**Wrist-driven prosthetic hand for a child, left side**

**Who and why**
- For children who have a palm and a working wrist but no fingers.
- A volunteer chapter measures each child, makes the hand to that child's scale, and fits and repairs it.
- About 40 hands a year. It must be a cheap product, since children outgrow it.

**Limb to fit (this child)**
- Wrist 45 mm wide. Forearm 55 mm wide, 80 mm behind the wrist.
- Palm 50 mm wide and 30 mm thick at the heel. It thins to 25 mm and ends 60 mm past the wrist.
- The wrist moves from 10° raised to 45° lowered and gives at most 2 N m.

**What it must do**
- Close by wrist movement alone and open by itself. Nothing to charge.
- Pinch small things between thumb and forefinger, and close to a fist.
- Let the fingers settle round uneven objects.
- Hold a cup or toy of 0.3 kg.
- Carry a bag of 31 N over the closed fingers.
- Survive a knock of 30 N on any fingertip, from the front or the side.
- Stand a few hundred grips a day. Worn parts may be renewed.

**Size and mass**
- Under 200 g.
- At most 185 mm from wrist to longest fingertip.
- At most 100 mm across the hand, thumb aside, to pass a sleeve.
- Covers no more than 100 mm of forearm.

**Environment**
- Indoor and outdoor play up to 40 °C, and lukewarm washing.
- No hard edge on the skin.

**Service**
- Grip adjusted without taking anything apart.
- A digit changed with household hand tools.

## Design

## What the wrist can give

The wrist is the only motor, so I budget its travel and torque first. I use 45° of travel, from 7° raised to 38° lowered. That leaves a margin at both ends of the child's range.

Cords over the back of the wrist have a mean lever of about 18 mm. They draw 18 × 0.785 = 14 mm. At 2 N m they carry 2000 / 18 = 111 N, or 22 N for each of five digits. Every finger has to close on that stroke and grip with that pull.

## The main choices

| Choice | Taken | Alternative, and why it loses |
|---|---|---|
| Transmission | Cords | Rigid links fix the finger's angle to the wrist's, so fingers can't settle round an uneven object |
| Finger joints | Two, with a fixed curve at the end | A third joint needs more cord, and two already use all 14 mm |
| Lever at the knuckle | 4.3 mm, growing to 8 | A constant 8 mm takes 8 × 1.66 = 13.3 mm for the knuckle alone; a constant 4.3 mm halves the grip of the closed finger |
| Under the palm | Dished floor | Under the same roof, a flat floor leaves 26 − 6 = 20 mm between foams, and the palm is 30 mm thick |
| Cord anchors | Three | Five at the same 7.6 mm pitch make the box about 44 mm wide instead of 29 |

## Fitting the limb between the pivots

The widths stack outward from the skin. Two foam pads leave 50.4 mm at the wrist. The gauntlet's ears are 5.6 mm thick, and the palm's ears turn outside them with 0.3 mm of play. That sets the palm's inside width at 66 mm. Caps 5.2 mm thick finish the stack at 89 mm.

The palm's roof is 26 mm above its rim and the floor dips 15.3 mm below it at the entry. With 3 mm of foam on each, 35 mm is left. The floor rises 12° toward the fingers, as the limb thins. Its foam runs on over the trough's side edges to the palm's walls, since foam cut to the trough alone would leave those edges bare against the skin.

## Fingers on 14 mm of cord

Each joint pin is surrounded by a hub that serves as the cord's pulley: 3 mm of bore radius, 0.9 of wall and 0.4 of cord give 4.3 mm. Closing the tip by 78° takes about 6 mm. As the knuckle closes, the cord lifts off its hub and the lever grows to 8 mm, so 95° takes 8.65 mm. The sum is 14.65 mm, slightly more than the wrist draws, so the tips stop up to about 10° short of 78°.

Rubber bands on the back open the digits. They are of latex-free synthetic rubber, since natural rubber doesn't suit a child with a latex allergy. The tip bands are stretched further than the knuckle bands, so the knuckles close first.

At full wrist torque the index gives 22 × 8 / 54 = 3.3 N at its tip before losses. After friction and bands I expect 1.2 to 1.6 N, still to be tested.

A 30 N knock on a curled tip, 22.5 mm from its pin, puts 30 × 22.5 / 4.3 = 157 N in the cord. The braided line holds 445 N, and about 220 where a knot halves it. The cord is tied round a bar that spans only 2.6 mm. Bending is 157 × 2.6 / 4 = 102 N mm on about 6.7 mm³, or 15 MPa, where PLA bears 45.

## A thumb that doesn't fold

In a pinch, the force on the thumb's pad has arms of up to 2 to 1 about its two joints. With plain 4.3 mm pulleys at both, the cord would balance only 1 to 1 and the tip would fold. So the thumb's cord runs free from a horn on the palm to the tip, with levers of 11.6 and 5.5 mm, or 2.1 to 1. The load then holds the tip on its straight stop.

The pads meet after 29° of wrist, which stops the wrist there. For a fist, the thumb's screw is let out by up to 2.75 turns, and the index passes under the thumb.

## Anchoring and trimming the cords

Three square pins slide in a box on the gauntlet, each drawn back by a screw with 10 mm of take-up. One cord serves index and middle, one serves ring and little, and one the thumb. The first is hitched to its pin, so that the index can press while the middle finger is free. The second slides through its eye and shares its pull. A knock on one finger of that pair can then load the anchor with up to 2 × 157 = 314 N, or 15 MPa in the 21 mm² beside its eye. The post in the eye bears 314 × 2.5 / 4 = 196 N mm on about 4.8 mm³, or 41 MPa. That is too near PLA's 45, so the post must be made deeper.

The cords drag the box against a lip, so its clip only keeps it from sliding off when they are slack.

## Pins that come out again

Joint pins are printed with two barbed prongs. Tweezers reach a knuckle pin's barbs through a window from the rim. The ring finger's pin enters past the little finger's knuckle. At full size that knuckle would reach x = 87.3, and the pin's head starts at 86.1. I set its cheeks back 1.5 mm to clear the head, and leave its pin in place.

## Pieces and how they are made

Forty hands a year, each at its own scale, pay for no mould. Nylon powder printing would give more even strength at a higher price. Filament printing is cheap and within a volunteer's reach, but each piece should lie, where it can, so that its main load runs along the layers.

| Pieces | Material | Process and what it asks |
|---|---|---|
| Palm | PLA | Printed rim down; layers run along ears and knuckles |
| Five proximal segments | PLA | Printed lying; the four finger ones solid, for side knocks |
| Five tips | PLA | Printed on their backs, with supports; pads brushed with two thin coats of liquid rubber, renewed as they wear |
| Gauntlet | PLA | Printed upright, solid; wings thicken toward the ears, whose load crosses the layers |
| Palm floor | PLA | Printed dished, flange down, with supports |
| Tensioner box | PLA | Printed on its rear wall, bores upright |
| Tensioner pins, clip, wrist caps | PLA | Printed solid |
| Eleven snap pins | PETG, which springs back further | Printed on a flat; prongs bend along the layers |
| Liners, wrist pads | Foam, 3 and 2 mm | Cut flat from sheet, self-adhesive |

A gauntlet printed flat and bent hot would have better layers at the ears. It would also need forming by hand, with the dovetail kept straight. I print the final shape and pay with thicker wings.

Bought parts are ten latex-free dental bands, three 2.9 × 25 screws, six 2.5 × 12 countersunk screws, two 25 mm hook-and-loop straps, 0.8 mm braided line and latex-free liquid rubber.

## Assembly and repair

1. Line the palm and floor, and screw them together. Leave the backing on the floor's foam where it spans the notch at the thumb.
2. Brush the tips' pads with rubber, clear of the knot's recess. Once they are dry, pin each tip to its segment.
3. Fit the ring finger, then the little finger, then middle and index on one long pin, then the thumb.
4. Line the gauntlet; add box, clip, tensioner pins and screws.
5. Join gauntlet and palm with pins from inside and caps from outside. Cover the pin heads with pads.
6. Hook on the bands. Thread the cords through their 2 mm tunnels in the roof and knot them taut, with the digits straight and the wrist raised 7°.
7. Trim the screws and thread the straps.

To change a ring finger, the little finger comes off first.

## Check against the brief

| Target | Verdict |
|---|---|
| 40 a year, each to scale | Met: no tooling |
| Cheap | Not costed: filament, print hours and bought parts are still to be priced |
| Limb | Wrist, forearm and palm's thickness met: 50.4 mm between pads, 35 mm high at the entry, about 28 mm at the palm's end, 61 mm between the gauntlet's wings at the rear. The palm's width is open, as told below |
| Wrist travel | Met: 7° raised to 38° lowered |
| Closes by wrist, opens itself, settles round objects | Closing met by layout; band force to be tested. Settling missed in part: ring and little finger share a cord, but the first anchor to pull tight stops the wrist for the other digits. The anchors need a balance that still lets the index press alone |
| Pinch and fist | Missed by wrist alone: not at one setting, since the thumb's screw must be turned between them. A catch on the thumb's anchor could give those 2.75 × 1.3 = 3.6 mm by the other hand; would the buyer accept that? |
| 0.3 kg | To be tested: five tips press with only 6 to 8 N in all, at the child's full effort. The four fingers' share is 4.8 to 6.4 N, thumb and palm press back as hard, and with bare PLA's friction of about 0.3 on both sides they would hold 2 × 0.3 × 4.8 = 2.9 N to 2 × 0.3 × 6.4 = 3.8 N, which leaves nothing to spare over the 3 N weight. So the tips' pads are coated with rubber. To hold half as much again, 4.5 N, against a bare palm, the coat needs a friction of 4.5 / 4.8 − 0.3 = 0.64, which the grip test must show |
| 31 N bag | Missed on the very tips, where the bag needs 31 × 54 / 8 = 209 N of cord and the wrist gives 111. To be tested on the proximal segments: 31 × 14 / 8 = 54 N of cord and about 1 N m of wrist before friction, an estimated 1.6 with it |
| 30 N knock | To be tested: cord and tie bar hold by calculation for a knock on the pad of a curled finger, but a knock on the very end, the fins that stop a straight finger and the side knock are still to be proved. With the knuckle shut and the tip straight, the cord needs 30 × 54 / 8 = 202 N, and more while the knuckle's lever is shorter, so it calls for a stronger line, and for a post in the shared eye that bears twice that pull |
| A few hundred grips a day | To be tested; tunnel ends are rounded where the cord slides |
| Under 200 g | Estimated at 160 to 175 g without handle loop and catch; to be weighed with them |
| 185 mm long | Met: 93 + 28 + 45 = 166 mm |
| 100 mm wide | Met: 89 mm over the caps |
| 100 mm of forearm | Met: 84 mm |
| 40 °C, washing | 40 °C not shown: PLA softens at 55 to 60 °C, which leaves only 15 to 20 °C for the sun's heat on the plastic, and it creeps under load before that. A closed car in the sun can ruin it. A loaded hand must be tried in the sun, and PETG, which softens near 80 °C, weighed for the PLA pieces. Washing to be tested, for the foam's adhesive |
| No hard edge on the skin | To be tested: foam covers the pivots, most of the roofs and the floor, and the gauntlet's edges are bevelled by 0.8 mm. The trough's side edges lie 31 mm from the middle at the entry and 16 mm at the foam's front end; the foam reaches 32 mm and at least 22 mm there, so it covers them |
| Adjustment, repair | Met: screwdriver and tweezers |

This weak spot stays open:
- A 50 mm palm only just passes the wrist pads, then has 8 mm to spare on each side. The pads' 0.4 mm is within a print's tolerance, so the ears must stand wider apart, and the palm's side walls need foam.

Another must go:
- A bag hung on the very tips pulls the fist open. The palm needs a webbing loop that holds the 31 N if the fingers give way, but pulls open if the bag snags, so that it can't drag the child along; the other hand has to close it. Its anchors and a path clear of the moving thumb and fingers are still to be worked out, and the pull at which it opens is still to be tested.

The model that follows has neither this loop nor the thumb's catch, nor the coat on the pads, the deeper post, the balanced anchors, the wider-set ears or the side walls' foam. All but the catch hold up its release, as do the tests of the coated tips and the bands' opening force; the catch waits for the buyer's answer.

design.py (build123d, millimetres) builds the pieces and their assembly, and ends with product, the parts list, where each made piece names the folder of its shop programs. Its other words: bodies: what moves as one, the first standing still; joins: how the copies of a body hold; joints: a tree, each at 0 in the pose drawn; stops: copies that meet at the end of a range; couples: gears, screws, belts and cables; springs: their two ends; cables: drawn only; order: each copy with the way it comes from, and how far; show: about six seconds of the product at work; stands: false if it is held, hung or bolted down; mounted: what a wall, door or bench holds; comes_out: pulls right out; in_place: wound, tied or threaded where it sits; carries: the load of its use; yearly: how many are made in a year; spec: the ratings, loads, sizes and flows of such a product; tools: tool points with their payload. Part 1 of 2:

FILE: design.py
from functools import cache
from math import acos, asin, atan2, cos, degrees, dist, hypot, radians, sin, sqrt

from build123d import *


# Palm frame: X from the wrist axis toward the fingers, thumb on -Y, Z from the rim out of the back of the hand.
# Each finger segment has its origin on its rear pin, the gauntlet on the wrist axis.

# Fits
PLAY = 0.3  # running pins on their diameter, tongues on each side
SEAT = 0.2  # on each side of keyed heads and of the dovetail
SWING = 0.4  # between a turning end and the hollow that it turns in
FORK_SWING = 0.5  # behind a tip's fork, which the cord draws back by the play of its pin
FIN_GAP = 0.1  # between the fins that stop a straight joint
LEAD_IN = 0.4
FAR = 30  # reach of a cut that runs out of a piece

KNUCKLE_FLEX, TIP_FLEX = 95, 90
THUMB_FLEX, THUMB_TIP_FLEX = 60, 90
KNUCKLE_POSE, TIP_POSE = 95, 78
WRIST_POSE = 7  # raised from neutral; all tendons are knotted taut here, with the digits straight
WRIST_KNUCKLES, WRIST_PINCH = 26, 29.4  # from there down through neutral: to shut knuckles, and to the pinch, which stops the wrist
WRIST_TRAVEL, FIST_TURNS = 45, 2.75  # with the thumb's screw let out so far, the index passes under the thumb and the wrist goes on to a fist
THUMB_PINCH = 46
WRAP_TURNS, THUMB_WRAP = 2, {"thumb knuckle": 45, "thumb tip": 17}  # taken in again, the cord curls the thumb's tip over the fist

# Axes
PITCH = 17
INDEX_Y = -26
KNUCKLE_X = {"index": 93, "middle": 93, "ring": 89, "little": 80}
FINGER_Y = {name: INDEX_Y + i * PITCH for i, name in enumerate(KNUCKLE_X)}
KNUCKLE_R = 7.3  # also the height of the knuckle pins over the rim
EAR_R = 9.7  # also the height of the wrist axis
LINK = 28  # pin to pin
THUMB_AT = (45, -48.5)
THUMB_YAW, THUMB_DIP = -133, 59

# Snap pins. Slits: width, depth. Heads: width, height over the flat that the pin is printed on
PIN_HOLE, PIN_FLAT = 6, 2.35  # the flat from the axis
PIN_R = (PIN_HOLE - PLAY) / 2
PIN_HEAD = (7.5, PIN_FLAT + PIN_R)
TALL_HEAD = (5.8, 7.4)  # as wide as its shank, since it lies along the slit
HEAD_T = 1.4
# Snapping in strains a prong by 0.9%, where PETG springs back from 1.2, and leaves 0.6 of the slit open: 0.3 on a print 0.05 full.
PIN_SLIT = (1.8, 10.8)
SLIT_ROOT, SLIT_TAPER = 0.8, 6  # the slit narrows to its root over this length, so that the tongue's bore doesn't wedge the prongs shut
PIN_NECK, PIN_TAPER = 1.8, 13.5  # the prongs thin down to this half width, from so far behind the end
BARB, BARB_L, BARB_LAND = 0.5, 1, 0.4  # the square catch locks though the nozzle rounds its corners; the land is a bead wide
LEDGE = 1.2  # length of the narrow part of a bore, which the barbs catch behind
LEDGE_HALF = PIN_NECK + SEAT / 2  # the ledges centre the neck, so that each barb keeps a catch of 0.4 at least
BARB_ROOM = 0.5  # about half the room round a wrist pin's barbs
LONG_REACH, SHORT_REACH = 4.6, 5.1  # of a knuckle pin into the web beyond its last slot
WINDOW = 7.6  # across a knuckle pin's barbs, with 1.4 beside each for the point of a pair of tweezers
BLADE_W, BLADE_T = 3.4, 0.9  # room for a 3 mm screwdriver, which levers the pin out
WRIST_HOLE, WRIST_FLATS, WRIST_HEAD = 9, 6, 11.5
WRIST_SLIT, WRIST_SLIT_MOUTH = (5.2, 10), 1.4  # it widens behind its mouth, so that the cap strains a prong by 1.1% only
WRIST_BARB, WRIST_BARB_L = 0.4, 1.2

# Band hooks
SLOT = 7.2
TONGUE = SLOT - 2 * PLAY
CHEEK, KNUCKLE_ROOT = 5, 12  # the knuckles run back level into the dome
LITTLE_SET_BACK = 1.5  # of the little finger's cheeks, so that the ring finger's pin goes in straight past them
FIN_W, NECK_W, LIP = 4.6, 3.2, 0.7
BAND_T, BAND_H = 1.2, 1.3
TAB_L, REAR_FIN_L, KNUCKLE_FIN_TOP = 7.3, 8.5, 12.5
FIN_SEAT = 9.4  # the knuckle hooks stand on ramps, which rise to this height and back them against the stop's load
TAB_RISE = 2.2  # a finger's tab climbs the dome by this much more
FRONT_FIN, TIP_FIN_END, TIP_TOP = 4.4, 14.5, 8.4  # from the tip pin
BAND_ROOM = 1.2  # beyond a hook's lip

# Proximal segments
REAR_R, FRONT_R = 7, 5.6
BODY_REAR, BODY_FRONT = 4.5, 20.9
BODY_TOP = (12.2, 9.4)
BODY_CROWN = 3
FINGER_BODY_W, THUMB_BODY_W = (15.4, 12.4), (18.6, 16.4)

# Tips. Nose rows: share of the nose's length, share of the width, underside, back, corner radius
FORK_R = 6.8
FINGER_W, THUMB_W = 13.6, 17
SHORT_TIP, LONG_TIP, THUMB_TIP = 42, 45, 44
NOSE, THUMB_NOSE, THUMB_DROOP = 21, 23.5, 3.5
NOSE_ROWS = [(0, 1, -FORK_R, TIP_TOP, 3.6), (0.14, 0.99, -7.2, 7.5, 4.3), (0.33, 0.97, -8.8, 5.1, 5),
             (0.57, 0.92, -10.4, 1.8, 5.3), (0.76, 0.84, -10.6, -0.8, 4.6), (0.9, 0.66, -9.9, -2.9, 3.3),
             (0.975, 0.4, -8.7, -4.7, 1.9), (1, 0.15, -7.5, -6.1, 0.65)]
THUMB_ROWS = [(-0.2, *NOSE_ROWS[0][1:]), (-0.03, 1, -FORK_R, 8.1, 3.9), *NOSE_ROWS[1:]]  # its back blends into its nose
FORK_CORNER = 1.6
TIE_L, TIE_W, TIE_ROOF, TIE_CORNER = 16.5, 6.4, -0.5, 2.4  # the knot's recess
TIE_BAR, TIE_BAR_R, TIE_BAR_AT = (4, 3.2), 1.2, (20, -4.4)  # along the cord and across it
TIE_EYE = 2.6  # all that the bar spans, between two walls of the recess's full depth
PAD_X = 22.5  # middle of the gripping side

# Palm dome rows: x, skew, thumb side, little side, crest y, crest z, shoulder on the thumb side, on the little side
PALM_REAR, REAR_BLEND = 10, 1
DOME = [(PALM_REAR, 0, -39.3, 39.3, 0, 31.6, 21, 21), (27, 0, -39.7, 40, -2, 32.3, 21.5, 21),
        (43, 2, -40.2, 40, -5, 33.4, 21, 21), (57, 5, -40.4, 39.5, -8, 34, 20, 20.5),
        (68, 8, -39.2, 38, -10, 31.8, 17, 18.5), (78, 11, -36.6, 35.4, -10, 26.4, 14.5, 14.5),
        (86, 12, -33.6, 32.4, -10, 19.4, 12, 10.5), (93, 12, -30, 30.4, -10, 11.5, 6, 6)]
# The room for the wearer's palm. Rows: x, skew, middle y, half width, height, corner radius
ROOM_HALF, ROOM_TOP, ROOM_CORNER, ROOM_CROWN = 33, 26, 13, 70
ROOM = [(44, 0, 0, ROOM_HALF, ROOM_TOP, ROOM_CORNER), (56, 5, -1.5, 32, 27, 14), (66, 9, -2.5, 30, 24.5, 14), (73, 12, -3, 26, 18.5, 12)]
EAR_IN, EAR_OUT, EAR_ROOT = 33.1, 39, 19.5
BOSS_W, BOSS_ROOT = 19.4, (-12, -23)  # from the thumb pin to where the front and the rear cheek run into the palm
BOSS_BLEND = 2
# Boss rows: height over the pin, set-back of its outer end, of its cheeks, radius of its outer corners
BOSS_ROWS = [(4.5, 0, 0, 1.2), (8, 0.3, 0.2, 2.5), (11.5, 1.6, 1.2, 4), (14.2, 4.2, 3, 4.4), (15.8, 7.5, 5.2, 3.6), (16.4, 10.5, 7.2, 2)]
STRAP_HOLE, STRAP_HOLES = 2.5, [(25, 5.5, -1, 0), (22, 22, -1, 30), (25, 5.5, 1, 0), (47, 5.5, 1, 0)]  # x, z, side, dip

# Tendon ways
CORD, TUNNEL = 0.8, 2
CORD_MOUTH = 8.5  # where a proximal segment's tunnel opens into its rear groove
CORD_GROOVE = 2.3
HUB_GROOVE, HUB_WALL = TUNNEL, 0.9  # the groove in a tongue, and what it leaves round the pin as the cord's pulley
CORD_ARM = PIN_HOLE / 2 + HUB_WALL + CORD / 2
SADDLE, SADDLE_R = (20.8, -2.5), 3 * CORD  # turns the cord down onto the tip's pulley, and keeps its lever in a fist
LOBE = (4.5, -2.4)  # of the same radius; it lifts the cord off the knuckle's pulley as the finger closes, until the riser takes over
KNUCKLE_DRAW, TIP_DRAW = 8.65, 6
THUMB_DRAW = 9.1  # and the thumb's knuckle from open to the pinch
FLARE_R, FLARE_ANGLE = 3, 42  # the bell mouth of each tunnel in the roof's rear edge
TUNNEL_DEPTH = 2.9  # below the dome
TUNNEL_STATIONS = 24
RISER = [(-6, -0.4), (-8.1, 4.5), (-11.2, 8.4)]  # behind a knuckle pin
RISER_MOUTH = [(-6.6, -7.4), (-12.2, 8), (-11, 8), (-5, -0.4)]  # opens it backward, so that the cord's lever grows to 8 as the knuckle shuts
# The thumb's free cord runs from a horn in the boss, far from the knuckle pin, to the tip's tunnel, close to the tip pin.
THUMB_HORN, THUMB_TUNNEL_Z = (-8.8, -1.3), -3.2  # the horn has the saddle's radius
THUMB_RELIEF = [(12, -7.2), (24, -4.8), (24, -7.2)]  # a groove for that cord under the proximal segment
THUMB_RISER = [(-12, -7.6), (-12.1, 0.5), (-11.8, 8)]
THUMB_MOUTH = [THUMB_HORN, (-12, THUMB_HORN[1]), (-12, -7.6), (-6.6, -7.6)]  # opens that riser under the horn
SLIT_W, SLIT_EYE = 1.6, 2.6  # the thumb's slit starts in a round eye
FUNNEL_W, FUNNEL_AHEAD, FUNNEL_BEHIND = 7, 3.5, 2  # a finger's in a funnel from its band pocket
EXIT_Y = {"index": -10, "middle": -2, "ring": 10, "little": 18, "thumb": -19}
THUMB_WAY = [(50.5, -34), (45, -28), (31, -22)]

# Wrist caps
CAP_D, CAP_T = 20, 5.2
CAP_LAND = CAP_T - WRIST_BARB_L - SEAT  # height of the shoulder that the barbs catch on
CAP_RING = WRIST_HOLE - PLAY - 2 * WRIST_BARB  # its bore

# Gauntlet. Ends: x, half width, corner radius, lower edge, thickness of the wing
CUFF_WALL, CUFF_TOP, CUFF_CROWN = 2.5, 16.5, 50
CUFF_ENDS = [(-1, 32.6, 11.5, -9.9, 5.3), (-83, 33, 22.5, -18, CUFF_WALL)]
CUFF_BROW, CUFF_NECK = -14, 7  # front edge of the crown, and the height at which it leaves the ears
CUFF_CORNER, CUFF_NECK_R = 5, 1.2
CUFF_EAR_R, CUFF_EAR_T = 9.5, 5.6
SKIN_EDGE = 0.8  # taken off the edges that lie on the limb
PANEL_HALF, PANEL_RISE = (15, 17), 0.7
STRAP_W, STRAP_T = 25, 1.5
STRAPS = [(-32, -29), (-63.5, -36)]  # x, lowest z under the forearm
STRAP_SLOT, SLOT_Z = (28.5, 3.4), (-3, -10)  # the slots' line at the gauntlet's two ends
RIM_W, RIM_RISE = 9.6, 1.2

# Tensioner
RAIL_TOP, RAIL_W, RAIL_SET_IN = 18, 9, 3
STOP_LIP_HALF, STOP_LIP_TOP = (10, 13), (21, 19.5)
DOVETAIL_NECK, DOVETAIL_W, DOVETAIL_H = 10, 13, 2.4
BOX_FRONT, BOX_L, BOX_W, BOX_H, BOX_BACK = -29, 32, 29, 12, 3
BOX_REAR = BOX_FRONT - BOX_L
SLIDER, SLIDER_L, SLIDER_PITCH, SLIDER_Z = 6, 29, 7.6, 25.2
TAKE_UP = 10  # left between a pin and the box's rear wall
EYE, EYE_AT, EYE_GROOVE = 2.5, 4.2, 1
PILOT, PILOT_L, SCREW_HOLE = 2.4, 22.6, 3.4  # for ST2.9
SCREW_L, SCREW_LEAD = 25, 1.305  # ST2.9 screw for plastics
CLIP_L, PRONG_L, PRONG_NOSE, PRONG_W, PRONG_SPAN, PRONG_BARB = 6, 16, 3, 2, 5.6, 0.5

# Palm floor and liners
FLOOR_T, FLOOR_CORNER = 3, 3
FLOOR_REAR, FLOOR_HALF, RIM_MIDDLE = 12, 39.5, 35.8
TROUGH_R, TROUGH_SAG, TROUGH_TILT = 40, 15.3, 12  # dished for the heel of the hand: 35 between the foams at the entry
MESH_CELL, MESH_BAR, MESH_X, MESH_COUNT, MESH_MARGIN = 3.6, 2.2, 27.5, 7, 6
FLOOR = [(FLOOR_REAR, -FLOOR_HALF), (36, -FLOOR_HALF), (42, -30), (62, -25), (66, -34.5), (80, -32), (84, -16), (66, 29), (59, 38.3),
         (40, FLOOR_HALF), (FLOOR_REAR, FLOOR_HALF)]
FLOOR_SCREWS = [(17, -RIM_MIDDLE), (31, -RIM_MIDDLE), (79.4, -17.5), (17, RIM_MIDDLE), (36, RIM_MIDDLE), (55, 34.5)]
FLOOR_PILOT, FLOOR_PILOT_L, FLOOR_HOLE, FLOOR_SINK = 2.1, 10.5, 3, 5.2
FLOOR_SCREW_L = 12
LINER_T = 3
PALM_LINER_X, PALM_LINER_WRAP = (PALM_REAR - 1, 43), 40  # both stand past the edges of their roofs
CUFF_LINER_X, CUFF_LINER_WRAP = (CUFF_ENDS[1][0] - 1, CUFF_BROW + 1), 32
WRIST_PAD_T, WRIST_PAD_R, WRIST_PAD_CORNER = 2, CUFF_EAR_R + 1, 2  # it stands past the ear's edge, and runs back to the liner
WRIST_PAD_REAR = CUFF_LINER_X[1] + SEAT
MESH_FIELD_X, MESH_FIELD_WRAP = (0.5, 57), (51, 24)  # along the trough, and to each side at its two ends
# The floor's liner in plan, out to the palm's walls; it spans the floor's notch at the thumb
FLOOR_LINER = [(11, -32.4), (60, -32.4), (67, -31.6), (67, 22), (61, 26.5), (53, 29.8), (44, 32.4), (11, 32.4)]


# Places

HAND = Plane((0, 0, EAR_OUT + PLAY + CAP_T), x_dir=(0, -1, 0), z_dir=(1, 0, 0)).location
ARM = HAND * Pos(0, 0, EAR_R) * Rot(0, WRIST_POSE, 0)
BOSS = Pos(*THUMB_AT, KNUCKLE_R) * Rot(0, 0, THUMB_YAW)
KNUCKLE = {name: Pos(x, FINGER_Y[name], KNUCKLE_R) for name, x in KNUCKLE_X.items()}
TROUGH = Pos(FLOOR_REAR, 0, -TROUGH_SAG) * Rot(0, -TROUGH_TILT, 0)
THUMB_BASE = BOSS * Rot(0, THUMB_DIP, 0)
FINGERS = list(KNUCKLE)
DIGITS = [*FINGERS, "thumb"]
PROXIMAL = {**{name: HAND * at * Rot(0, KNUCKLE_POSE, 0) for name, at in KNUCKLE.items()}, "thumb": HAND * THUMB_BASE}
TIP = {name: at * Pos(LINK, 0, 0) * Rot(0, TIP_POSE * (name in FINGERS), 0) for name, at in PROXIMAL.items()}

# A pin's origin is the outside of its head, and its shank runs along +Y. Each slit lies along the tendon's load in a grip, so that
# the prongs bear it on edge: the tongue runs on their round side, and their flat lies on a flat in the cheek
UPRIGHT, INVERTED, REVERSED = Rot(0, 90, 0), Rot(0, 180, 0), Rot(0, 0, 180)
CHEEK_FACE = SLOT / 2 + CHEEK
LONG_PIN = CHEEK + PITCH + SLOT + LONG_REACH
SHORT_PIN = CHEEK + SLOT + SHORT_REACH
LONG_PIN_PROUD = 0.8
CUFF_EAR_IN = EAR_IN - PLAY - CUFF_EAR_T
WRIST_PIN = EAR_OUT + PLAY + CAP_T - CUFF_EAR_IN
LONG_PIN_AT = KNUCKLE["index"] * Pos(0, -CHEEK_FACE, 0) * INVERTED
SHORT_PINS_AT = [KNUCKLE[name] * Pos(0, CHEEK_FACE, 0) * REVERSED * INVERTED for name in ("ring", "little")]
THUMB_PIN_AT = BOSS * Pos(0, BOSS_W / 2, 0) * REVERSED * INVERTED
FINGERTIP_PIN_AT, THUMB_TIP_PIN_AT = (Pos(0, width / 2, 0) * REVERSED * UPRIGHT for width in (FINGER_W, THUMB_W))
SIDES = [Rot(0, 0, 0), REVERSED]
SLIDER_Y = [-SLIDER_PITCH, 0, SLIDER_PITCH]
SLIDER_X = BOX_REAR + BOX_BACK + TAKE_UP
LET_OUT = SCREW_L - BOX_BACK - TAKE_UP + SWING  # until a pin is off its screw


def flexed(x, z, angle):
    """Where a point of a segment lies once its joint has closed by the angle."""
    a = radians(angle)
    return x * cos(a) + z * sin(a), z * cos(a) - x * sin(a)


def across(x, skew=0, y=0):
    """A section plane across the hand, turned to follow the stepped knuckles."""
    return Plane(Pos(x, y, 0) * Rot(0, 0, skew) * Plane.YZ.location)


def crown_angle(half, corner, crown):
    return degrees(asin((half - corner) / (crown - corner)))


def arch(half, top, corner, crown, foot):
    """Upright sides, two corner arcs and a crown arc."""
    a = radians(crown_angle(half, corner, crown))
    spring = top - crown + (crown - corner) * cos(a)
    y, z = crown * sin(a), top - crown + crown * cos(a)
    with BuildSketch() as outline:
        with BuildLine():
            Polyline((-half, spring), (-half, foot), (half, foot), (half, spring))
            RadiusArc((half, spring), (y, z), -corner)
            ThreePointArc((y, z), (0, top), (-y, z))
            RadiusArc((-y, z), (-half, spring), -corner)
        make_face()
    return outline.face()


def block(x0, x1, width, z0, z1, y=0):
    return Solid.make_box(x1 - x0, width, z1 - z0, Plane((x0, y - width / 2, z0)))


# Pins and their seats

def snap_pin(length, head=TALL_HEAD, proud=0):
    """Keyed head, round shank with a flat to lie on, and two tapered prongs with a barb each."""
    catch, barb, full = length - BARB_L, LEDGE_HALF + BARB, PIN_HOLE / 2
    side = [(full, 0), (full, length - PIN_TAPER), (PIN_NECK, catch - LEDGE - 2 * SEAT),
            (PIN_NECK, catch), (barb, catch), (barb, catch + BARB_LAND), (PIN_NECK, length)]
    root = length - PIN_SLIT[1]
    slit = [(SLIT_ROOT / 2, root + SLIT_ROOT / 2), (PIN_SLIT[0] / 2, root + SLIT_TAPER), (PIN_SLIT[0] / 2, length)]
    with BuildPart() as pin:
        with BuildSketch(Plane.XY.offset(-PIN_FLAT)):
            Polygon(*side, *[(-x, y) for x, y in side[::-1]], align=None)
            Polygon(*slit, *[(-x, y) for x, y in slit[::-1]], align=None, mode=Mode.SUBTRACT)
            with Locations((0, slit[0][1])):
                Circle(SLIT_ROOT / 2, mode=Mode.SUBTRACT)
        extrude(amount=PIN_HOLE)
        Cylinder(PIN_R, 3 * length, rotation=(90, 0, 0), mode=Mode.INTERSECT)
        with Locations((0, HEAD_T, -PIN_FLAT)):
            Box(head[0], HEAD_T + proud, head[1], align=(Align.CENTER, Align.MAX, Align.MIN))
    return pin.part


def pin_seat(length, head=TALL_HEAD):
    """Head pocket, bore with a flat and a lead-in, two ramped ledges that the barbs snap past, and the counterbore that they open in."""
    r, step = PIN_HOLE / 2, length - BARB_L - SEAT
    ramp = step - LEDGE + LEAD_IN
    with BuildPart() as seat:
        with BuildSketch(Plane.XY.rotated((0, 90, 0))):
            Polygon((0, HEAD_T), (r + LEAD_IN, HEAD_T), (r, HEAD_T + LEAD_IN), (r, step), (0, step), align=None)
        revolve(axis=Axis.Y)
        with Locations((0, 0, -PIN_FLAT - PLAY / 2)):
            pocket = (head[0] + 2 * SEAT, head[1] + SEAT + PLAY / 2)
            Box(pocket[0], 2 * length, pocket[1], align=(Align.CENTER, Align.CENTER, Align.MIN), mode=Mode.INTERSECT)
            Box(pocket[0], 2 * HEAD_T, pocket[1], align=(Align.CENTER, Align.CENTER, Align.MIN))
        with BuildSketch():
            Polygon((LEDGE_HALF, step), (LEDGE_HALF, ramp), (LEDGE_HALF + LEDGE, ramp - LEDGE), (LEDGE_HALF + LEDGE, step), align=None)
            mirror(about=Plane.YZ)
        extrude(amount=r, both=True, mode=Mode.SUBTRACT)
        with BuildSketch(Plane.XZ.offset(-step)):
            Circle(r + SEAT / 2)
        extrude(amount=step - length - SWING)
    return seat.part


def running_bore(hole, width):
    """A bore along Y with a lead-in at both mouths."""
    r, w = hole / 2, width / 2
    with BuildPart() as bore:
        with BuildSketch():
            Polygon((0, -w), (r + LEAD_IN, -w), (r, LEAD_IN - w), (r, w - LEAD_IN), (r + LEAD_IN, w), (0, w), align=None)
        revolve(axis=Axis.Y)
    return bore.part


def make_fingertip_pin():
    return snap_pin(FINGER_W, PIN_HEAD)


def make_thumb_tip_pin():
    return snap_pin(THUMB_W)


def make_thumb_knuckle_pin():
    return snap_pin(BOSS_W)


def make_short_knuckle_pin():
    return snap_pin(SHORT_PIN)


def make_long_knuckle_pin():
    return snap_pin(LONG_PIN, proud=LONG_PIN_PROUD)


def make_wrist_pin():
    """The shank is solid into the palm's ear; then two prongs, with a round neck and conical barbs."""
    r, neck, catch = (WRIST_HOLE - PLAY) / 2, (CAP_RING - SEAT) / 2, WRIST_PIN - WRIST_BARB_L
    notch = catch - SEAT - LEDGE
    with BuildPart() as pin:
        with BuildSketch():
            Polygon((0, 0), (r, 0), (r, notch - LEDGE), (neck, notch), (neck, catch), (0, catch), align=None)
        revolve(axis=Axis.Y)
        # pressed together, the two barbs make a circle that passes the cap's ring at any turn
        for y, d in ((catch, CAP_RING), (WRIST_PIN, CAP_RING - 2 * WRIST_BARB - SEAT)):
            with BuildSketch(Plane.XZ.offset(-y)):
                SlotOverall(d + 2 * WRIST_BARB, d)
        loft(ruled=True)
        Box(FAR, 2 * FAR, WRIST_FLATS, mode=Mode.INTERSECT)
        Box(WRIST_HEAD, HEAD_T, WRIST_FLATS, align=(Align.CENTER, Align.MIN, Align.CENTER))
        with BuildSketch():
            with Locations((0, catch)):
                RectangleRounded(WRIST_SLIT[0], WRIST_SLIT[1] - WRIST_BARB_L, 1.5, align=(Align.CENTER, Align.MAX))
                Rectangle(WRIST_SLIT_MOUTH, 4 * WRIST_BARB_L)
        extrude(amount=WRIST_FLATS, both=True, mode=Mode.SUBTRACT)
    return pin.part


def make_wrist_cap():
    """Its bore centres it on the shank, and narrows in a cone to a shoulder that runs all round."""
    r, ring, mouth = WRIST_HOLE / 2, CAP_RING / 2, WRIST_HOLE / 2 + 2 * BARB_ROOM
    with BuildPart() as cap:
        with BuildSketch(Plane.XZ) as section:
            Polygon((r + LEAD_IN, 0), (CAP_D / 2, 0), (CAP_D / 2, CAP_T), (mouth + LEAD_IN, CAP_T), (mouth, CAP_T - LEAD_IN),
                    (mouth, CAP_LAND), (ring, CAP_LAND), (ring, CAP_LAND - LEDGE), (r, CAP_LAND - 2 * LEDGE), (r, LEAD_IN), align=None)
            fillet(section.vertices().group_by(Axis.X)[-1].sort_by(Axis.Y)[-1], CAP_T / 2)
        revolve(axis=Axis.Z)
    return cap.part


# Digits

def hook(stop, end, root, seat, top, rise=0):
    """A band hook: its square end is the joint's straight stop, its round end has a lip over the band."""
    way, span = (1 if end > stop else -1), abs(end - stop)
    lean = atan2(rise, span - LIP)
    under_lip = seat + BAND_H + SEAT
    rows = [(root, LIP), (under_lip, LIP), (under_lip + LIP, 0), (top - LEAD_IN, 0), (top, LEAD_IN)]
    with BuildPart() as fin:
        for z, inset in rows:
            half, centre = FIN_W / 2 - inset, span / cos(lean) - FIN_W / 2
            with BuildSketch(Plane((stop, 0, z), x_dir=(way * cos(lean), 0, sin(lean)), z_dir=(-way * sin(lean), 0, cos(lean)))):
                with BuildLine():
                    Polyline((centre, half), (0, half), (0, -half), (centre, -half))
                    ThreePointArc((centre, -half), (centre + half, 0), (centre, half))
                make_face()
        loft(ruled=True)
    return fin.part


def band_pocket(start, end, floor, corner=3, slope=0):
    """floor: its height over the pin, from where it rises by the slope."""
    stretch = hypot(1, slope)
    with BuildPart() as pocket:
        with BuildSketch(Plane((0, 0, floor), x_dir=(1, 0, slope), z_dir=(-slope, 0, 1))):
            with Locations((stretch * (start + end) / 2, 0)):
                RectangleRounded(stretch * abs(end - start), SLOT, corner)
        extrude(amount=FAR / 2, dir=(0, 0, 1))
    return pocket.part


def cord_way():
    """A groove round each pin, and between them a tunnel that climbs from under the lobe to over the saddle."""
    hub, lobe, saddle = PIN_HOLE / 2 + HUB_WALL, Vector(LOBE), Vector(SADDLE)
    run = saddle - lobe
    climb = atan2(run.Y, run.X) + asin((2 * SADDLE_R + TUNNEL) / run.length)
    along, up = Vector(cos(climb), sin(climb)), Vector(-sin(climb), cos(climb))
    crest = saddle + up * SADDLE_R
    sill = crest - along * ((crest.X - CORD_MOUTH) / along.X)
    with BuildPart() as void:
        with BuildSketch(Plane.XZ):
            with Locations(saddle):
                Circle(SADDLE_R + TUNNEL)
                Rectangle(FAR, FAR, rotation=degrees(climb), align=(Align.MAX, Align.CENTER), mode=Mode.SUBTRACT)
            Polygon(saddle, (saddle.X, -FAR), (LINK + FAR, 0.1 - hub), (LINK, 0.1 - hub), (LINK, 0), align=None)
            with Locations(saddle + Vector(SADDLE_R, 0)):
                Rectangle(FAR, FAR, align=Align.MAX, mode=Mode.SUBTRACT)
            Polygon((0, 0), (-FAR, FAR), (-FAR, -FAR), (CORD_MOUTH, -FAR), sill, crest, crest + up * TUNNEL, lobe - up * SADDLE_R, lobe, align=None)
            with Locations(lobe, saddle):
                Circle(SADDLE_R, mode=Mode.SUBTRACT)
            with Locations((0, 0), (LINK, 0)):
                Circle(hub, mode=Mode.SUBTRACT)
        extrude(amount=HUB_GROOVE / 2, both=True)
    return void.part


def proximal(widths, closed):
    """closed: the angle to the palm's rim at which the body's heel lands on it."""
    slope = (FIN_SEAT - REAR_R) / (REAR_FIN_L - LIP)
    hollow = KNUCKLE_R + SWING
    with BuildPart() as segment:
        for x, width, top in zip((BODY_REAR, BODY_FRONT), widths, BODY_TOP):
            with BuildSketch(Plane.YZ.offset(x)) as section:
                add(arch(width / 2, top, BODY_CROWN, 0.9 * width, -REAR_R))
                chamfer(section.vertices().group_by(Axis.Y)[0], 1)
        loft(ruled=True)
        # hollows round the knuckle and the tip's fork, and the heel
        with BuildSketch(Plane.XZ):
            Circle(hollow)
            with Locations((LINK, 0)):
                Circle(FORK_R + FORK_SWING)
            heel = [(0, 0), (-FAR, 0), (-FAR, -KNUCKLE_R - FIN_GAP), (0, -KNUCKLE_R - FIN_GAP)]
            Polygon(*[flexed(x, z, -closed) for x, z in heel], align=None)
        extrude(amount=FAR, both=True, mode=Mode.SUBTRACT)
        add(band_pocket(-REAR_R, REAR_FIN_L + BAND_ROOM, REAR_R, slope=slope), mode=Mode.SUBTRACT)
        # tongues
        with BuildSketch(Plane.XZ):
            Circle(REAR_R)
            chin = FRONT_R * sin(radians(45))
            Polygon((0, -REAR_R), (LINK + 2 * chin - REAR_R, -REAR_R), (LINK + chin, -chin), (LINK, FRONT_R),
                    (BODY_FRONT, FRONT_R), (REAR_FIN_L - LIP, FIN_SEAT), (0, REAR_R), align=None)
            with Locations((LINK, 0)):
                Circle(FRONT_R)
        extrude(amount=TONGUE / 2, both=True)
        add(hook(FIN_GAP, REAR_FIN_L, REAR_R - 1, FIN_SEAT, KNUCKLE_FIN_TOP))
        add(hook(LINK + FRONT_FIN, LINK - FRONT_FIN, FRONT_R - 2.5, FRONT_R, TIP_TOP))
        with Locations((0, 0, 0), (LINK, 0, 0)):
            add(running_bore(PIN_HOLE, TONGUE), mode=Mode.SUBTRACT)
        add(cord_way(), mode=Mode.SUBTRACT)
    return segment.part


def make_finger_proximal():
    return proximal(FINGER_BODY_W, KNUCKLE_FLEX)


def make_thumb_proximal():
    with BuildPart() as segment:
        add(proximal(THUMB_BODY_W, THUMB_DIP + THUMB_FLEX))
        with BuildSketch(Plane.XZ):
            Polygon(*THUMB_RELIEF, align=None)
        extrude(amount=HUB_GROOVE / 2, both=True, mode=Mode.SUBTRACT)
    return segment.part


def fingertip(length, width=FINGER_W, nose_length=NOSE, rows=NOSE_ROWS, droop=0, pin_at=FINGERTIP_PIN_AT, head=PIN_HEAD,
              tunnel_z=TIE_BAR_AT[1]):
    """A fork, and a nose whose fixed curve stands for the outermost joint."""
    def section(x, w, z0, z1, corner):
        with BuildSketch(Plane.YZ.offset(x)) as outline:
            with Locations((0, (z0 + z1) / 2)):
                RectangleRounded(w, z1 - z0, corner)
        return outline.sketch.face()

    nose = [section(length - nose_length * (1 - along), width * share, *(z - droop * max(along, 0) for z in heights), corner)
            for along, share, *heights, corner in rows]
    with BuildPart() as tip:
        loft([section(-FORK_R, width, -FORK_R, TIP_TOP, FORK_CORNER), nose[0]], ruled=True)
        loft(nose)
        # the fork's heel is round about the pin
        with BuildSketch(Plane.XZ):
            Rectangle(FAR, FAR, align=Align.MAX)
            Circle(FORK_R, mode=Mode.SUBTRACT)
        extrude(amount=FAR, both=True, mode=Mode.SUBTRACT)
        add(block(-FAR, REAR_R + SWING, SLOT, -FAR, FAR), mode=Mode.SUBTRACT)
        add(band_pocket(0, TIP_FIN_END + BAND_ROOM + 1, FRONT_R), mode=Mode.SUBTRACT)
        add(hook(FRONT_FIN + FIN_GAP, TIP_FIN_END, FRONT_R - 1, FRONT_R, TIP_TOP))
        # two knot recesses on the gripping side; the cord's way round the wall between them leaves the tie bar
        recess, spacing = (TIE_L - TIE_BAR[0]) / 2, (TIE_L + TIE_BAR[0]) / 2
        with BuildSketch(Plane.XY.offset(TIE_ROOF)):
            with Locations((TIE_BAR_AT[0], 0)), GridLocations(spacing, 0, 2, 1):
                RectangleRounded(recess, TIE_W, TIE_CORNER)
        extrude(amount=-FAR, mode=Mode.SUBTRACT)
        with BuildSketch(Plane.XZ):
            with Locations((TIE_BAR_AT[0], TIE_ROOF)):
                Rectangle(spacing, FAR, align=(Align.CENTER, Align.MAX))
            with Locations(TIE_BAR_AT):
                RectangleRounded(*TIE_BAR, TIE_BAR_R, mode=Mode.SUBTRACT)
        extrude(amount=TIE_EYE / 2, both=True, mode=Mode.SUBTRACT)
        # the tunnel to them from the fork
        with BuildSketch(Plane.YZ), Locations((0, tunnel_z)):
            Circle(CORD_GROOVE / 2)
        extrude(amount=TIE_BAR_AT[0] - spacing / 2, mode=Mode.SUBTRACT)
        with Locations(pin_at):
            add(pin_seat(width, head), mode=Mode.SUBTRACT)
    return tip.part


def make_short_fingertip():
    return fingertip(SHORT_TIP)


def make_long_fingertip():
    return fingertip(LONG_TIP)


def make_thumb_tip():
    return fingertip(THUMB_TIP, THUMB_W, THUMB_NOSE, THUMB_ROWS, THUMB_DROOP, THUMB_TIP_PIN_AT, TALL_HEAD, THUMB_TUNNEL_Z)


# Palm

@cache
def dome():
    sections = []
    for x, skew, y0, y1, crest, top, shoulder0, shoulder1 in DOME:
        halves = [[(y, 0), (y, 0.45 * s), (y, s), (y + 0.22 * (crest - y), s + 0.58 * (top - s)), (y + 0.68 * (crest - y), top)]
                  for y, s in ((y0, shoulder0), (y1, shoulder1))]
        poles = [(y / cos(radians(skew)), z) for y, z in halves[0] + halves[1][::-1]]
        with BuildSketch(across(x, skew)) as section:
            with BuildLine():
                BSpline(poles, [0, 0, 0, *range(8), 7, 7, 7], 3)
                Line(poles[-1], poles[0])
            make_face()
        sections.append(section.sketch.face())
    with BuildPart() as shell:
        loft(sections)
    return shell.part.solid()


def under_dome(x, y):
    """The point of a tunnel that keeps its depth below the dome."""
    point, normal = max(dome().find_intersection_points(Axis((x, y, 0), (0, 0, 1))), key=lambda hit: hit[0].Z)
    return Vector(x, y, point.Z - TUNNEL_DEPTH / abs(normal.Z))


@cache
def tendon_way(name):
    """From the back of a knuckle slot, up behind the tab and through the roof to its rear edge."""
    if name == "thumb":
        base, riser, plan = BOSS, THUMB_RISER, THUMB_WAY
    else:
        base, riser, x, y = KNUCKLE[name], RISER, KNUCKLE_X[name], FINGER_Y[name]
        start = x + RISER[-1][0]
        plan = [(start + (PALM_REAR - start) * t, y + (EXIT_Y[name] - y) * t) for t in (0.12, 0.3, 0.5, 0.75)]
    mouth = under_dome(PALM_REAR + 1, EXIT_Y[name])
    points = [*((base * Pos(x, 0, z)).position for x, z in riser), *(under_dome(*at) for at in plan), mouth - Vector(2, 0, 0)]
    return Edge.make_spline(points), points


def tunnel(name):
    path = tendon_way(name)[0]
    with BuildPart() as bore:
        for t in (i / TUNNEL_STATIONS for i in range(TUNNEL_STATIONS + 1)):
            with BuildSketch(Plane(path @ t, x_dir=(path % t).cross(Vector(1, 0, 1)), z_dir=path % t)):
                Circle(TUNNEL / 2)
        loft()
    return bore.part


def tendon_mouth(name):
    """Where a tunnel leaves the roof's rear edge."""
    return tendon_way(name)[1][-1] + Vector(1, 0, 0)


def bell_mouth():
    """Rounds a tunnel's end, where the cord slides at every grip; X points into the tunnel."""
    throat, depth = TUNNEL / 2 - 0.1, FLARE_R * sin(radians(FLARE_ANGLE))
    with BuildPart() as bell:
        with BuildSketch():
            with BuildLine():
                lip = JernArc((depth, throat), (-1, 0), FLARE_R, -FLARE_ANGLE)
                Polyline(lip @ 1, (-1, throat), (-1, 0), (depth, 0), lip @ 0)
            make_face()
        revolve(axis=Axis.X)
    return bell.part


def threading_slit(name):
    """Opens the tunnel's bend to the outside, so that the cord can be led round it."""
    points = tendon_way(name)[1]
    a, b = points[len(RISER) - 1], points[len(RISER) + (name == "thumb")]
    run = Vector(b.X - a.X, b.Y - a.Y, 0)
    back = 0 if name == "thumb" else -2.5
    with BuildPart() as slit:
        with BuildSketch(Plane(a, x_dir=run, z_dir=run.cross(Vector(0, 0, 1)))):
            Polygon((back, 0), (0.5, 0), (run.length / 2, 0.75 * (b.Z - a.Z)), (run.length, b.Z - a.Z), (run.length, FAR), (back, FAR), align=None)
        extrude(amount=SLIT_W / 2, both=True)
        with BuildSketch(Plane(KNUCKLE.get(name, BOSS) * Plane.XZ.location)):
            if name == "thumb":
                Polygon(*THUMB_MOUTH, align=None)
                with Locations(THUMB_HORN):
                    Circle(SADDLE_R, mode=Mode.SUBTRACT)
            else:
                Polygon(*RISER_MOUTH, align=None)
        extrude(amount=CORD_GROOVE / 2, both=True)
        with BuildSketch(Plane((a.X, a.Y, a.Z + TUNNEL / 2 if name == "thumb" else KNUCKLE_R + KNUCKLE_FIN_TOP))):
            if name == "thumb":
                Circle(SLIT_EYE / 2)
            else:
                Polygon((FUNNEL_AHEAD, -FUNNEL_W / 2), (FUNNEL_AHEAD, FUNNEL_W / 2), run.normalized() * FUNNEL_BEHIND, align=None)
        extrude(amount=FAR / 2)
    return slit.part


def knuckle_slot(flex):
    """The room that a rear tongue sweeps."""
    r = REAR_R + SWING
    with BuildPart() as slot:
        with BuildSketch(Plane.XZ):
            Circle(r)
            Polygon((0, 0), flexed(0, -r, flex), flexed(2 * r, -r, flex), (2 * r, -2 * r), (2 * r, r), (0, r), align=None)
        extrude(amount=SLOT / 2, both=True)
    return slot.part


def thumb_boss():
    sections = []
    for z, end, inset, corner in BOSS_ROWS:
        x, half = KNUCKLE_R - end, BOSS_W / 2 - inset
        root = (BOSS_ROOT[0] + inset / 4, half)
        with BuildSketch(Plane.XY.offset(z)) as plan:
            Polygon((x, -half), (x, half), root, (BOSS_ROOT[1] + inset / 2, -half), align=None)
            fillet(plan.vertices().group_by(Axis.X)[-1], corner)
            fillet(plan.vertices().sort_by_distance((*root, 0))[0], 1.2 * half)
        sections.append(plan.sketch.face())
    with BuildPart() as boss:
        loft(sections)
        extrude(sections[0], amount=KNUCKLE_R + BOSS_ROWS[0][0], dir=(0, 0, -1))
        with BuildSketch(Plane.XZ):
            Rectangle(FAR, FAR, align=(Align.MIN, Align.MAX))
            Circle(KNUCKLE_R, mode=Mode.SUBTRACT)
        extrude(amount=FAR, both=True, mode=Mode.SUBTRACT)
    return boss.part


def make_palm():
    # the knuckles stand in three steps: index with middle, ring, little
    edges = [INDEX_Y - CHEEK_FACE, *(FINGER_Y[name] + CHEEK_FACE for name in FINGERS[1:])]
    steps = list(zip(list(KNUCKLE_X.values())[1:], edges, edges[1:]))
    barrels = [(x - LITTLE_SET_BACK * (x == KNUCKLE_X["little"]), y0, y1) for x, y0, y1 in steps]
    room = [across(x, skew, y) * arch(half, top, corner, ROOM_CROWN, -1) for x, skew, y, half, top, corner in ROOM]
    with BuildPart() as palm:
        add(dome())
        fillet(palm.faces().sort_by(Axis.X)[0].edges().sort_by(Axis.Z)[-1], REAR_BLEND)
        with Locations(BOSS):
            add(thumb_boss())
        fillet(palm.edges(Select.NEW).filter_by_position(Axis.Z, 1, FAR), BOSS_BLEND)
        for i, (x, y0, y1) in enumerate(steps):
            add(block(x, x + FAR, 4 * FAR, -1, FAR, y0 + 2 * FAR - FAR * (i == 0)), mode=Mode.SUBTRACT)
        for x, y0, y1 in barrels:
            with BuildSketch(Plane.XZ.offset(-y1)):
                with Locations((x, KNUCKLE_R)):
                    Circle(KNUCKLE_R)
                    Rectangle(KNUCKLE_R, KNUCKLE_R, align=Align.MAX)
            extrude(amount=y1 - y0)
        with BuildSketch():
            front = [(x, y) for x, *sides in barrels for y in sides]
            Polygon((front[0][0] - KNUCKLE_ROOT, edges[0]), *front, (front[-1][0] - KNUCKLE_ROOT, edges[-1]), align=None)
        extrude(amount=2 * KNUCKLE_R)
        # room for the wearer's palm
        extrude(room[0], amount=ROOM[0][0], dir=(-1, 0, 0), mode=Mode.SUBTRACT)
        loft(room, mode=Mode.SUBTRACT)
        # wrist ears
        with BuildSketch(Plane.XZ.offset(EAR_IN), Plane.XZ.offset(-EAR_OUT)):
            with Locations((0, EAR_R)):
                Circle(EAR_R)
            Polygon((0, 0), (2 * PALM_REAR, 0), (2 * PALM_REAR, EAR_R), (PALM_REAR, EAR_ROOT), (0, 2 * EAR_R), align=None)
        extrude(amount=EAR_OUT - EAR_IN)
        with Locations(*[(0, side * (EAR_IN + EAR_OUT) / 2, EAR_R) for side in (1, -1)]):
            add(running_bore(WRIST_HOLE, EAR_OUT - EAR_IN), mode=Mode.SUBTRACT)
        # Pin seats. Each has a window from the rim, in which tweezers pinch both barbs at once
        # The long pin is then drawn by its proud head, and the thumb's is pushed out by a blade behind its end.
        for at, length, behind in ((LONG_PIN_AT, LONG_PIN, SWING), (THUMB_PIN_AT, BOSS_W, SWING + BLADE_T),
                                   *((at, SHORT_PIN, SWING) for at in SHORT_PINS_AT)):
            with Locations(at):
                add(pin_seat(length), mode=Mode.SUBTRACT)
            with Locations(at * Pos(0, length + behind, -PIN_HOLE / 2 - SEAT)):
                Box(WINDOW, SEAT + BARB_L + behind, FAR, align=(Align.CENTER, Align.MAX, Align.MIN), mode=Mode.SUBTRACT)
        # A notch lets the blade in behind each short pin's head; the little finger comes off before the ring finger
        with Locations(*[at * Pos(0, 0, PIN_HOLE / 2 + BLADE_T) for at in SHORT_PINS_AT]):
            Box(BLADE_W, 2 * (HEAD_T + BLADE_T), FAR, align=(Align.CENTER, Align.CENTER, Align.MIN), mode=Mode.SUBTRACT)
        # band tabs and knuckle slots
        for bases, rise, flex in ((KNUCKLE.values(), TAB_RISE, KNUCKLE_FLEX), ([THUMB_BASE], 0, THUMB_FLEX)):
            slope = (FIN_SEAT + rise - REAR_R) / (LIP - TAB_L)
            pocket, slot = band_pocket(-TAB_L - BAND_ROOM - 0.5, KNUCKLE_R, REAR_R, 1, slope), knuckle_slot(flex)
            with Locations(*bases):
                add(pocket + slot, mode=Mode.SUBTRACT)
                add(hook(0, -TAB_L, REAR_R - 1, FIN_SEAT, KNUCKLE_FIN_TOP, rise) - slot)
        for name in DIGITS:
            add(threading_slit(name), mode=Mode.SUBTRACT)
            add(tunnel(name), mode=Mode.SUBTRACT)
            inward = -(tendon_way(name)[0] % 1)
            with Locations(Plane(tendon_mouth(name), x_dir=inward, z_dir=inward.cross(Vector(0, 1, 0)))):
                add(bell_mouth(), mode=Mode.SUBTRACT)
        # pilots for the floor's screws, in the middle of the side walls, and one in the web between index and middle
        with Locations(*FLOOR_SCREWS):
            Cylinder(FLOOR_PILOT / 2, 2 * FLOOR_PILOT_L, mode=Mode.SUBTRACT)
        # holes for a palm strap, the other way of holding the limb
        with Locations(*[Pos(x, side * EAR_OUT, z) * Rot(side * dip, 0, 0) for x, z, side, dip in STRAP_HOLES]):
            Cylinder(STRAP_HOLE / 2, EAR_OUT, rotation=(90, 0, 0), mode=Mode.SUBTRACT)
    return palm.part


def make_palm_floor():
    """A flange on the palm's rim round a trough, which is a mesh where its liner covers it."""
    middle = TROUGH * Pos(0, 0, TROUGH_R)
    trough_end = Plane(middle * Plane.YZ.location)
    with BuildSketch() as lined:
        edge = [(x, TROUGH_R * radians(wrap)) for x, wrap in zip(MESH_FIELD_X, MESH_FIELD_WRAP)]
        Polygon(*[(x, -y) for x, y in edge], *edge[::-1], align=None)
    cells = [at.position + Vector(MESH_X, 0) for at in HexLocations(MESH_CELL + MESH_BAR / 2, MESH_COUNT, MESH_COUNT)]
    cells = [at for at in cells if lined.face().is_inside(at) and lined.wire().distance_to(at) > MESH_MARGIN]
    with BuildSketch() as plan:
        Polygon(*FLOOR, align=None)
        fillet(plan.vertices(), FLOOR_CORNER)
    with BuildPart() as floor:
        extrude(plan.sketch, amount=-FLOOR_T)
        chamfer(floor.faces().filter_by(Axis.Z).edges(), LEAD_IN)
        with BuildPart() as belly:
            with BuildSketch(trough_end.offset(FLOOR_T)):
                Circle(TROUGH_R + FLOOR_T)
            extrude(amount=3 * FAR)
            fillet(belly.faces().sort_by(Axis.X)[0].edges(), FLOOR_T / 2)
        with BuildSketch(trough_end):
            Circle(TROUGH_R)
        extrude(amount=3 * FAR, both=True, mode=Mode.SUBTRACT)
        extrude(plan.sketch, amount=-FAR, mode=Mode.INTERSECT)
        with BuildSketch(*[Plane(middle * Rot(degrees(at.Y / TROUGH_R), 0, 0) * Pos(at.X, 0, -TROUGH_R)) for at in cells]):
            RegularPolygon(MESH_CELL, 6, major_radius=False)
        extrude(amount=2 * FLOOR_T, both=True, mode=Mode.SUBTRACT)
        with Locations(*[Pos(x, y, -FLOOR_T) * Rot(180, 0, 0) for x, y in FLOOR_SCREWS]):
            CounterSinkHole(FLOOR_HOLE / 2, FLOOR_SINK / 2, counter_sink_angle=90)
    return floor.part


# Gauntlet and tensioner

def cuff_at(x):
    """The gauntlet's half width, its lower edge, the height of its strap slots and the thickness of its wing."""
    (x0, half0, _, low0, wing0), (x1, half1, _, low1, wing1) = CUFF_ENDS
    t = (x - x0) / (x1 - x0)
    return [a + t * (b - a) for a, b in ((half0, half1), (low0, low1), SLOT_Z, (wing0, wing1))]


def cuff_room(x, grow=0):
    """The room for the forearm in section."""
    (x0, _, corner0, _, _), (x1, _, corner1, _, _) = CUFF_ENDS
    (half, low, _, wing), wall = cuff_at(x), CUFF_WALL - grow
    corner = corner0 + (corner1 - corner0) * (x - x0) / (x1 - x0)
    return across(x) * arch(half - wing + grow, CUFF_TOP - wall, corner - wall, CUFF_CROWN - wall, low - 1)


def wing_plane(x, side):
    """On the outside of a wing, along the line of its strap slots."""
    a, b = (Vector(at, side * cuff_at(at)[0], cuff_at(at)[2]) for at in (x, x + 1))
    return Plane(a, x_dir=b - a, z_dir=Vector(0, 0, side).cross(b - a))


def dovetail(grow=0):
    with BuildSketch() as outline:
        neck, head, top = DOVETAIL_NECK / 2 + grow, DOVETAIL_W / 2 + grow, RAIL_TOP + DOVETAIL_H
        Polygon((-neck, CUFF_TOP - 1), (neck, CUFF_TOP - 1), (neck, RAIL_TOP), (head, top - LEAD_IN), (head, top + grow),
                (-head, top + grow), (-head, top - LEAD_IN), (-neck, RAIL_TOP), align=None)
    return outline.face()


def prong_outline(grow=0):
    """The clip's two prongs with their barbs, seen from above."""
    half, catch = PRONG_SPAN / 2 + grow, PRONG_L - PRONG_NOSE - grow
    side = [(-1, half), (catch, half), (catch, half + SEAT + PRONG_BARB), (catch + 0.6, half + SEAT + PRONG_BARB), (PRONG_L + grow, half - SEAT)]
    with BuildSketch() as outline:
        Polygon(*[(x, -y) for x, y in side], *side[::-1], align=None)
    return outline.face()

def make_gauntlet():
    front, rear = CUFF_ENDS[0][0], CUFF_ENDS[1][0]
    slots_middle = sum(x for x, _ in STRAPS) / len(STRAPS)
    with BuildPart() as cuff:
        loft([across(x) * arch(half, CUFF_TOP, corner, CUFF_CROWN, low) for x, half, corner, low, _ in CUFF_ENDS], ruled=True)
        # the thicker middle panel, whose edges show as two creases
        for x, half in zip((front, rear), PANEL_HALF):
            edge = CUFF_TOP - CUFF_CROWN + sqrt(CUFF_CROWN**2 - half**2)
            with BuildSketch(across(x)):
                with BuildLine():
                    ThreePointArc((half, edge + PANEL_RISE), (0, CUFF_TOP + PANEL_RISE), (-half, edge + PANEL_RISE))
                    Polyline((-half, edge + PANEL_RISE), (-half - 1.5, edge - 1.5), (half + 1.5, edge - 1.5), (half, edge + PANEL_RISE))
                make_face()
        loft(ruled=True)
        # rail, dovetail, and the lip that the tendons draw the box against
        with BuildSketch(Plane.XY.offset(CUFF_TOP - 1)):
            with Locations(((rear + BOX_REAR) / 2 + RAIL_SET_IN, 0)):
                Rectangle(BOX_REAR - rear, RAIL_W + 2 * (RAIL_TOP - CUFF_TOP + 1))
        extrude(amount=RAIL_TOP - CUFF_TOP + 1, taper=45)
        extrude(across(BOX_REAR) * dovetail(), amount=BOX_L, dir=(1, 0, 0))
        for x, half, top in zip((BOX_FRONT, CUFF_BROW - LEAD_IN), STOP_LIP_HALF, STOP_LIP_TOP):
            with BuildSketch(across(x)):
                add(arch(half, top, 2, CUFF_CROWN, CUFF_TOP - 5))
        loft(ruled=True)
        # room for the forearm; the wings thicken toward the ears, whose load crosses the layers
        loft([cuff_room(x) for x in (front, rear)], ruled=True, mode=Mode.SUBTRACT)
        # round rear corners, and no sharp edge on the skin
        fillet(cuff.edges().filter_by(Axis.Y).group_by(Axis.Z)[0], CUFF_CORNER)
        hem = cuff.edges().filter_by(lambda e: e.center().X < front - 1 and (e.center().X < rear + 0.1 or e.center().Z < CUFF_ENDS[0][3]))
        chamfer(hem - hem.filter_by(Axis.Y), SKIN_EDGE)
        # the clip's channel, and a window under the liner through which tweezers pinch its barbs
        extrude(Pos(BOX_REAR, 0, RAIL_TOP) * prong_outline(SEAT), amount=DOVETAIL_H, dir=(0, 0, 1), mode=Mode.SUBTRACT)
        with BuildSketch(Plane((BOX_REAR + PRONG_L, 0, 0))):
            half, catch = PRONG_SPAN / 2 + PRONG_BARB + 2 * SEAT, -PRONG_NOSE - SEAT
            Polygon((catch, -half), (0, -half), (half, 0), (0, half), (catch, half), align=None)
        extrude(amount=FAR, mode=Mode.SUBTRACT)
        # the crown ends behind the wrist; ahead of it nothing stands in past the ears' faces, and the edge is bevelled toward the skin
        with BuildSketch(across(CUFF_BROW)) as opening:
            with Locations((0, CUFF_NECK)):
                Rectangle(4 * FAR, FAR, align=(Align.CENTER, Align.MIN))
                Rectangle(2 * CUFF_EAR_IN, FAR, align=(Align.CENTER, Align.MAX))
            fillet(opening.vertices().sort_by_distance((0, CUFF_NECK, 0))[:2], CUFF_NECK_R)
        extrude(amount=-CUFF_BROW, mode=Mode.SUBTRACT)
        with BuildPart(mode=Mode.SUBTRACT):
            loft([cuff_room(CUFF_BROW - SKIN_EDGE + grow, grow) for grow in (-SKIN_EDGE, SKIN_EDGE)], ruled=True)
            Box(2 * FAR, 2 * CUFF_EAR_IN, 2 * FAR, mode=Mode.INTERSECT)
        # strap slots in a raised rim
        for side in (1, -1):
            with BuildSketch(wing_plane(slots_middle, side).offset(-1)):
                SlotOverall(STRAPS[0][0] - STRAPS[1][0] + STRAP_SLOT[0] + RIM_W - STRAP_SLOT[1], RIM_W)
            extrude(amount=RIM_RISE + 1, taper=15)
            with BuildSketch(*[wing_plane(x, side) for x, _ in STRAPS]):
                SlotOverall(*STRAP_SLOT)
            extrude(amount=2 * CUFF_WALL, both=True, mode=Mode.SUBTRACT)
        # ears, keyed for the heads of the wrist pins
        inside, outside = CUFF_EAR_IN, CUFF_EAR_IN + CUFF_EAR_T
        with BuildSketch(), Locations(*SIDES):
            Polygon((0, inside), (CUFF_EAR_R - SKIN_EDGE, inside), (CUFF_EAR_R, inside + SKIN_EDGE), (CUFF_EAR_R, outside), (0, outside), align=None)
        revolve(axis=Axis.Y)
        with Locations(*[side * Pos(0, CUFF_EAR_IN, 0) for side in SIDES]):
            Box(WRIST_HEAD + 2 * SEAT, 2 * HEAD_T, WRIST_FLATS + 2 * SEAT, mode=Mode.SUBTRACT)
            with Locations((0, HEAD_T + CUFF_EAR_T / 2, 0)):
                Cylinder(WRIST_HOLE / 2, CUFF_EAR_T, rotation=(90, 0, 0), mode=Mode.SUBTRACT)
    return cuff.part


def make_tensioner_box():
    bore = SLIDER + 2 * PLAY
    with BuildPart() as box:
        with BuildSketch(Plane.YZ):
            with Locations((0, RAIL_TOP + SEAT + BOX_H / 2 - SLIDER_Z)):
                SlotOverall(BOX_W, BOX_H)
        extrude(amount=BOX_L)
        chamfer(box.faces().filter_by(Axis.X).edges(), LEAD_IN)
        extrude(Pos(0, 0, -SLIDER_Z) * (across(0) * dovetail(SEAT)), amount=BOX_L, dir=(1, 0, 0), mode=Mode.SUBTRACT)
        for y in SLIDER_Y:
            for x, size in ((BOX_BACK, bore), (BOX_L - LEAD_IN, bore), (BOX_L, bore + PLAY)):
                with BuildSketch(across(x, y=y)):
                    Rectangle(size, size)
            loft(ruled=True, mode=Mode.SUBTRACT)
            with Locations(across(0, y=y)):
                Cylinder(SCREW_HOLE / 2, 3 * BOX_BACK, mode=Mode.SUBTRACT)
    return box.part


def make_tensioner_pin():
    with BuildPart() as pin:
        Box(SLIDER_L, SLIDER, SLIDER, align=(Align.MIN, Align.CENTER, Align.CENTER))
        chamfer(pin.edges(), LEAD_IN)
        # the eye, in which the cord slides round a half-round post, and a groove on each side in which it follows the pin into the box
        post = SLIDER / 2 - EYE_GROOVE
        with BuildSketch(Plane((SLIDER_L - EYE_AT + EYE / 2 + post, 0, 0))):
            Rectangle(EYE + post, SLIDER, align=(Align.MAX, Align.CENTER))
            Circle(post, mode=Mode.SUBTRACT)
        extrude(amount=EYE / 2, both=True, mode=Mode.SUBTRACT)
        with BuildSketch(Plane.XZ.offset(SLIDER / 2 - EYE_GROOVE), Plane.XZ.offset(-SLIDER / 2)):
            with Locations((SLIDER_L, 0)):
                Rectangle(2 * EYE_AT, EYE)
        extrude(amount=EYE_GROOVE, mode=Mode.SUBTRACT)
        with BuildSketch(Plane.YZ):
            Circle(PILOT / 2)
        extrude(amount=PILOT_L, mode=Mode.SUBTRACT)
    return pin.part


def make_retaining_clip():
    with BuildPart() as clip:
        extrude(prong_outline(), amount=DOVETAIL_H - SEAT, dir=(0, 0, 1))
        with BuildSketch():
            with Locations((PRONG_L, 0)):
                SlotOverall(2 * PRONG_L - 1, PRONG_SPAN - 2 * PRONG_W)
        extrude(amount=DOVETAIL_H, mode=Mode.SUBTRACT)
        for x, width, height in ((-SEAT, DOVETAIL_W, DOVETAIL_H + 1), (-CLIP_L, RAIL_W, 1)):
            with BuildSketch(across(x)):
                Rectangle(width, height, align=(Align.CENTER, Align.MIN))
        loft(ruled=True)
    return clip.part


# Soft goods

def liner(span, top, arcs):
    """Foam of even thickness under a roof. arcs: the roof's radius and angle, from the crest outward."""
    with BuildPart() as foam:
        with BuildSketch(across(span[0])):
            with BuildLine():
                ends = []
                for inset in (0, LINER_T):
                    at, way = Vector(0, top - inset), Vector(1, 0)
                    for radius, angle in arcs:
                        arc = JernArc(at, way, radius - inset, -angle)
                        at, way = arc @ 1, arc % 1
                    ends.append(at)
                Line(*ends)
                Line((0, top), (0, top - LINER_T))
            make_face()
            mirror(about=Plane.YZ)
        extrude(amount=span[1] - span[0], dir=(1, 0, 0))
    return foam.part


PALM_LINER_ARCS = [(ROOM_CROWN, crown_angle(ROOM_HALF, ROOM_CORNER, ROOM_CROWN)), (ROOM_CORNER, PALM_LINER_WRAP)]
# The gauntlet's liner keeps the arch of the rear end, from which the shoulders stray by 0.6 toward the wrist
CUFF_LINER_ARCS = [(CUFF_CROWN - CUFF_WALL, crown_angle(*CUFF_ENDS[1][1:3], CUFF_CROWN)), (CUFF_ENDS[1][2] - CUFF_WALL, CUFF_LINER_WRAP)]


def make_floor_liner():
    """It lines the trough and folds over its side edges onto the flange; its rear edge stands past the floor's."""
    behind = Plane(TROUGH * Pos(-FAR, 0, TROUGH_R) * Plane.YZ.location)
    with BuildSketch() as plan:
        Polygon(*FLOOR_LINER, align=None)
    with BuildPart() as foam:
        extrude(plan.sketch, amount=-FAR)
        with BuildSketch(behind):
            Circle(TROUGH_R)
        extrude(amount=5 * FAR, mode=Mode.INTERSECT)
        extrude(plan.sketch, amount=LINER_T)
        with BuildSketch(behind):
            Circle(TROUGH_R - LINER_T)
        extrude(amount=5 * FAR, mode=Mode.SUBTRACT)
    return foam.part


def make_palm_liner():
    return liner(PALM_LINER_X, ROOM_TOP, PALM_LINER_ARCS)


def make_gauntlet_liner():
    return liner(CUFF_LINER_X, CUFF_TOP - CUFF_WALL, CUFF_LINER_ARCS)


def make_wrist_pad():
    """Covers an ear of the gauntlet, its neck and the head of its pin; origin on the wrist axis."""
    with BuildPart() as foam:
        with BuildSketch() as outline:
            Rectangle(-WRIST_PAD_REAR, 2 * WRIST_PAD_R, align=(Align.MAX, Align.CENTER))
            fillet(outline.vertices().group_by(Axis.X)[0], WRIST_PAD_CORNER)
            Circle(WRIST_PAD_R)
        extrude(amount=WRIST_PAD_T)
    return foam.part
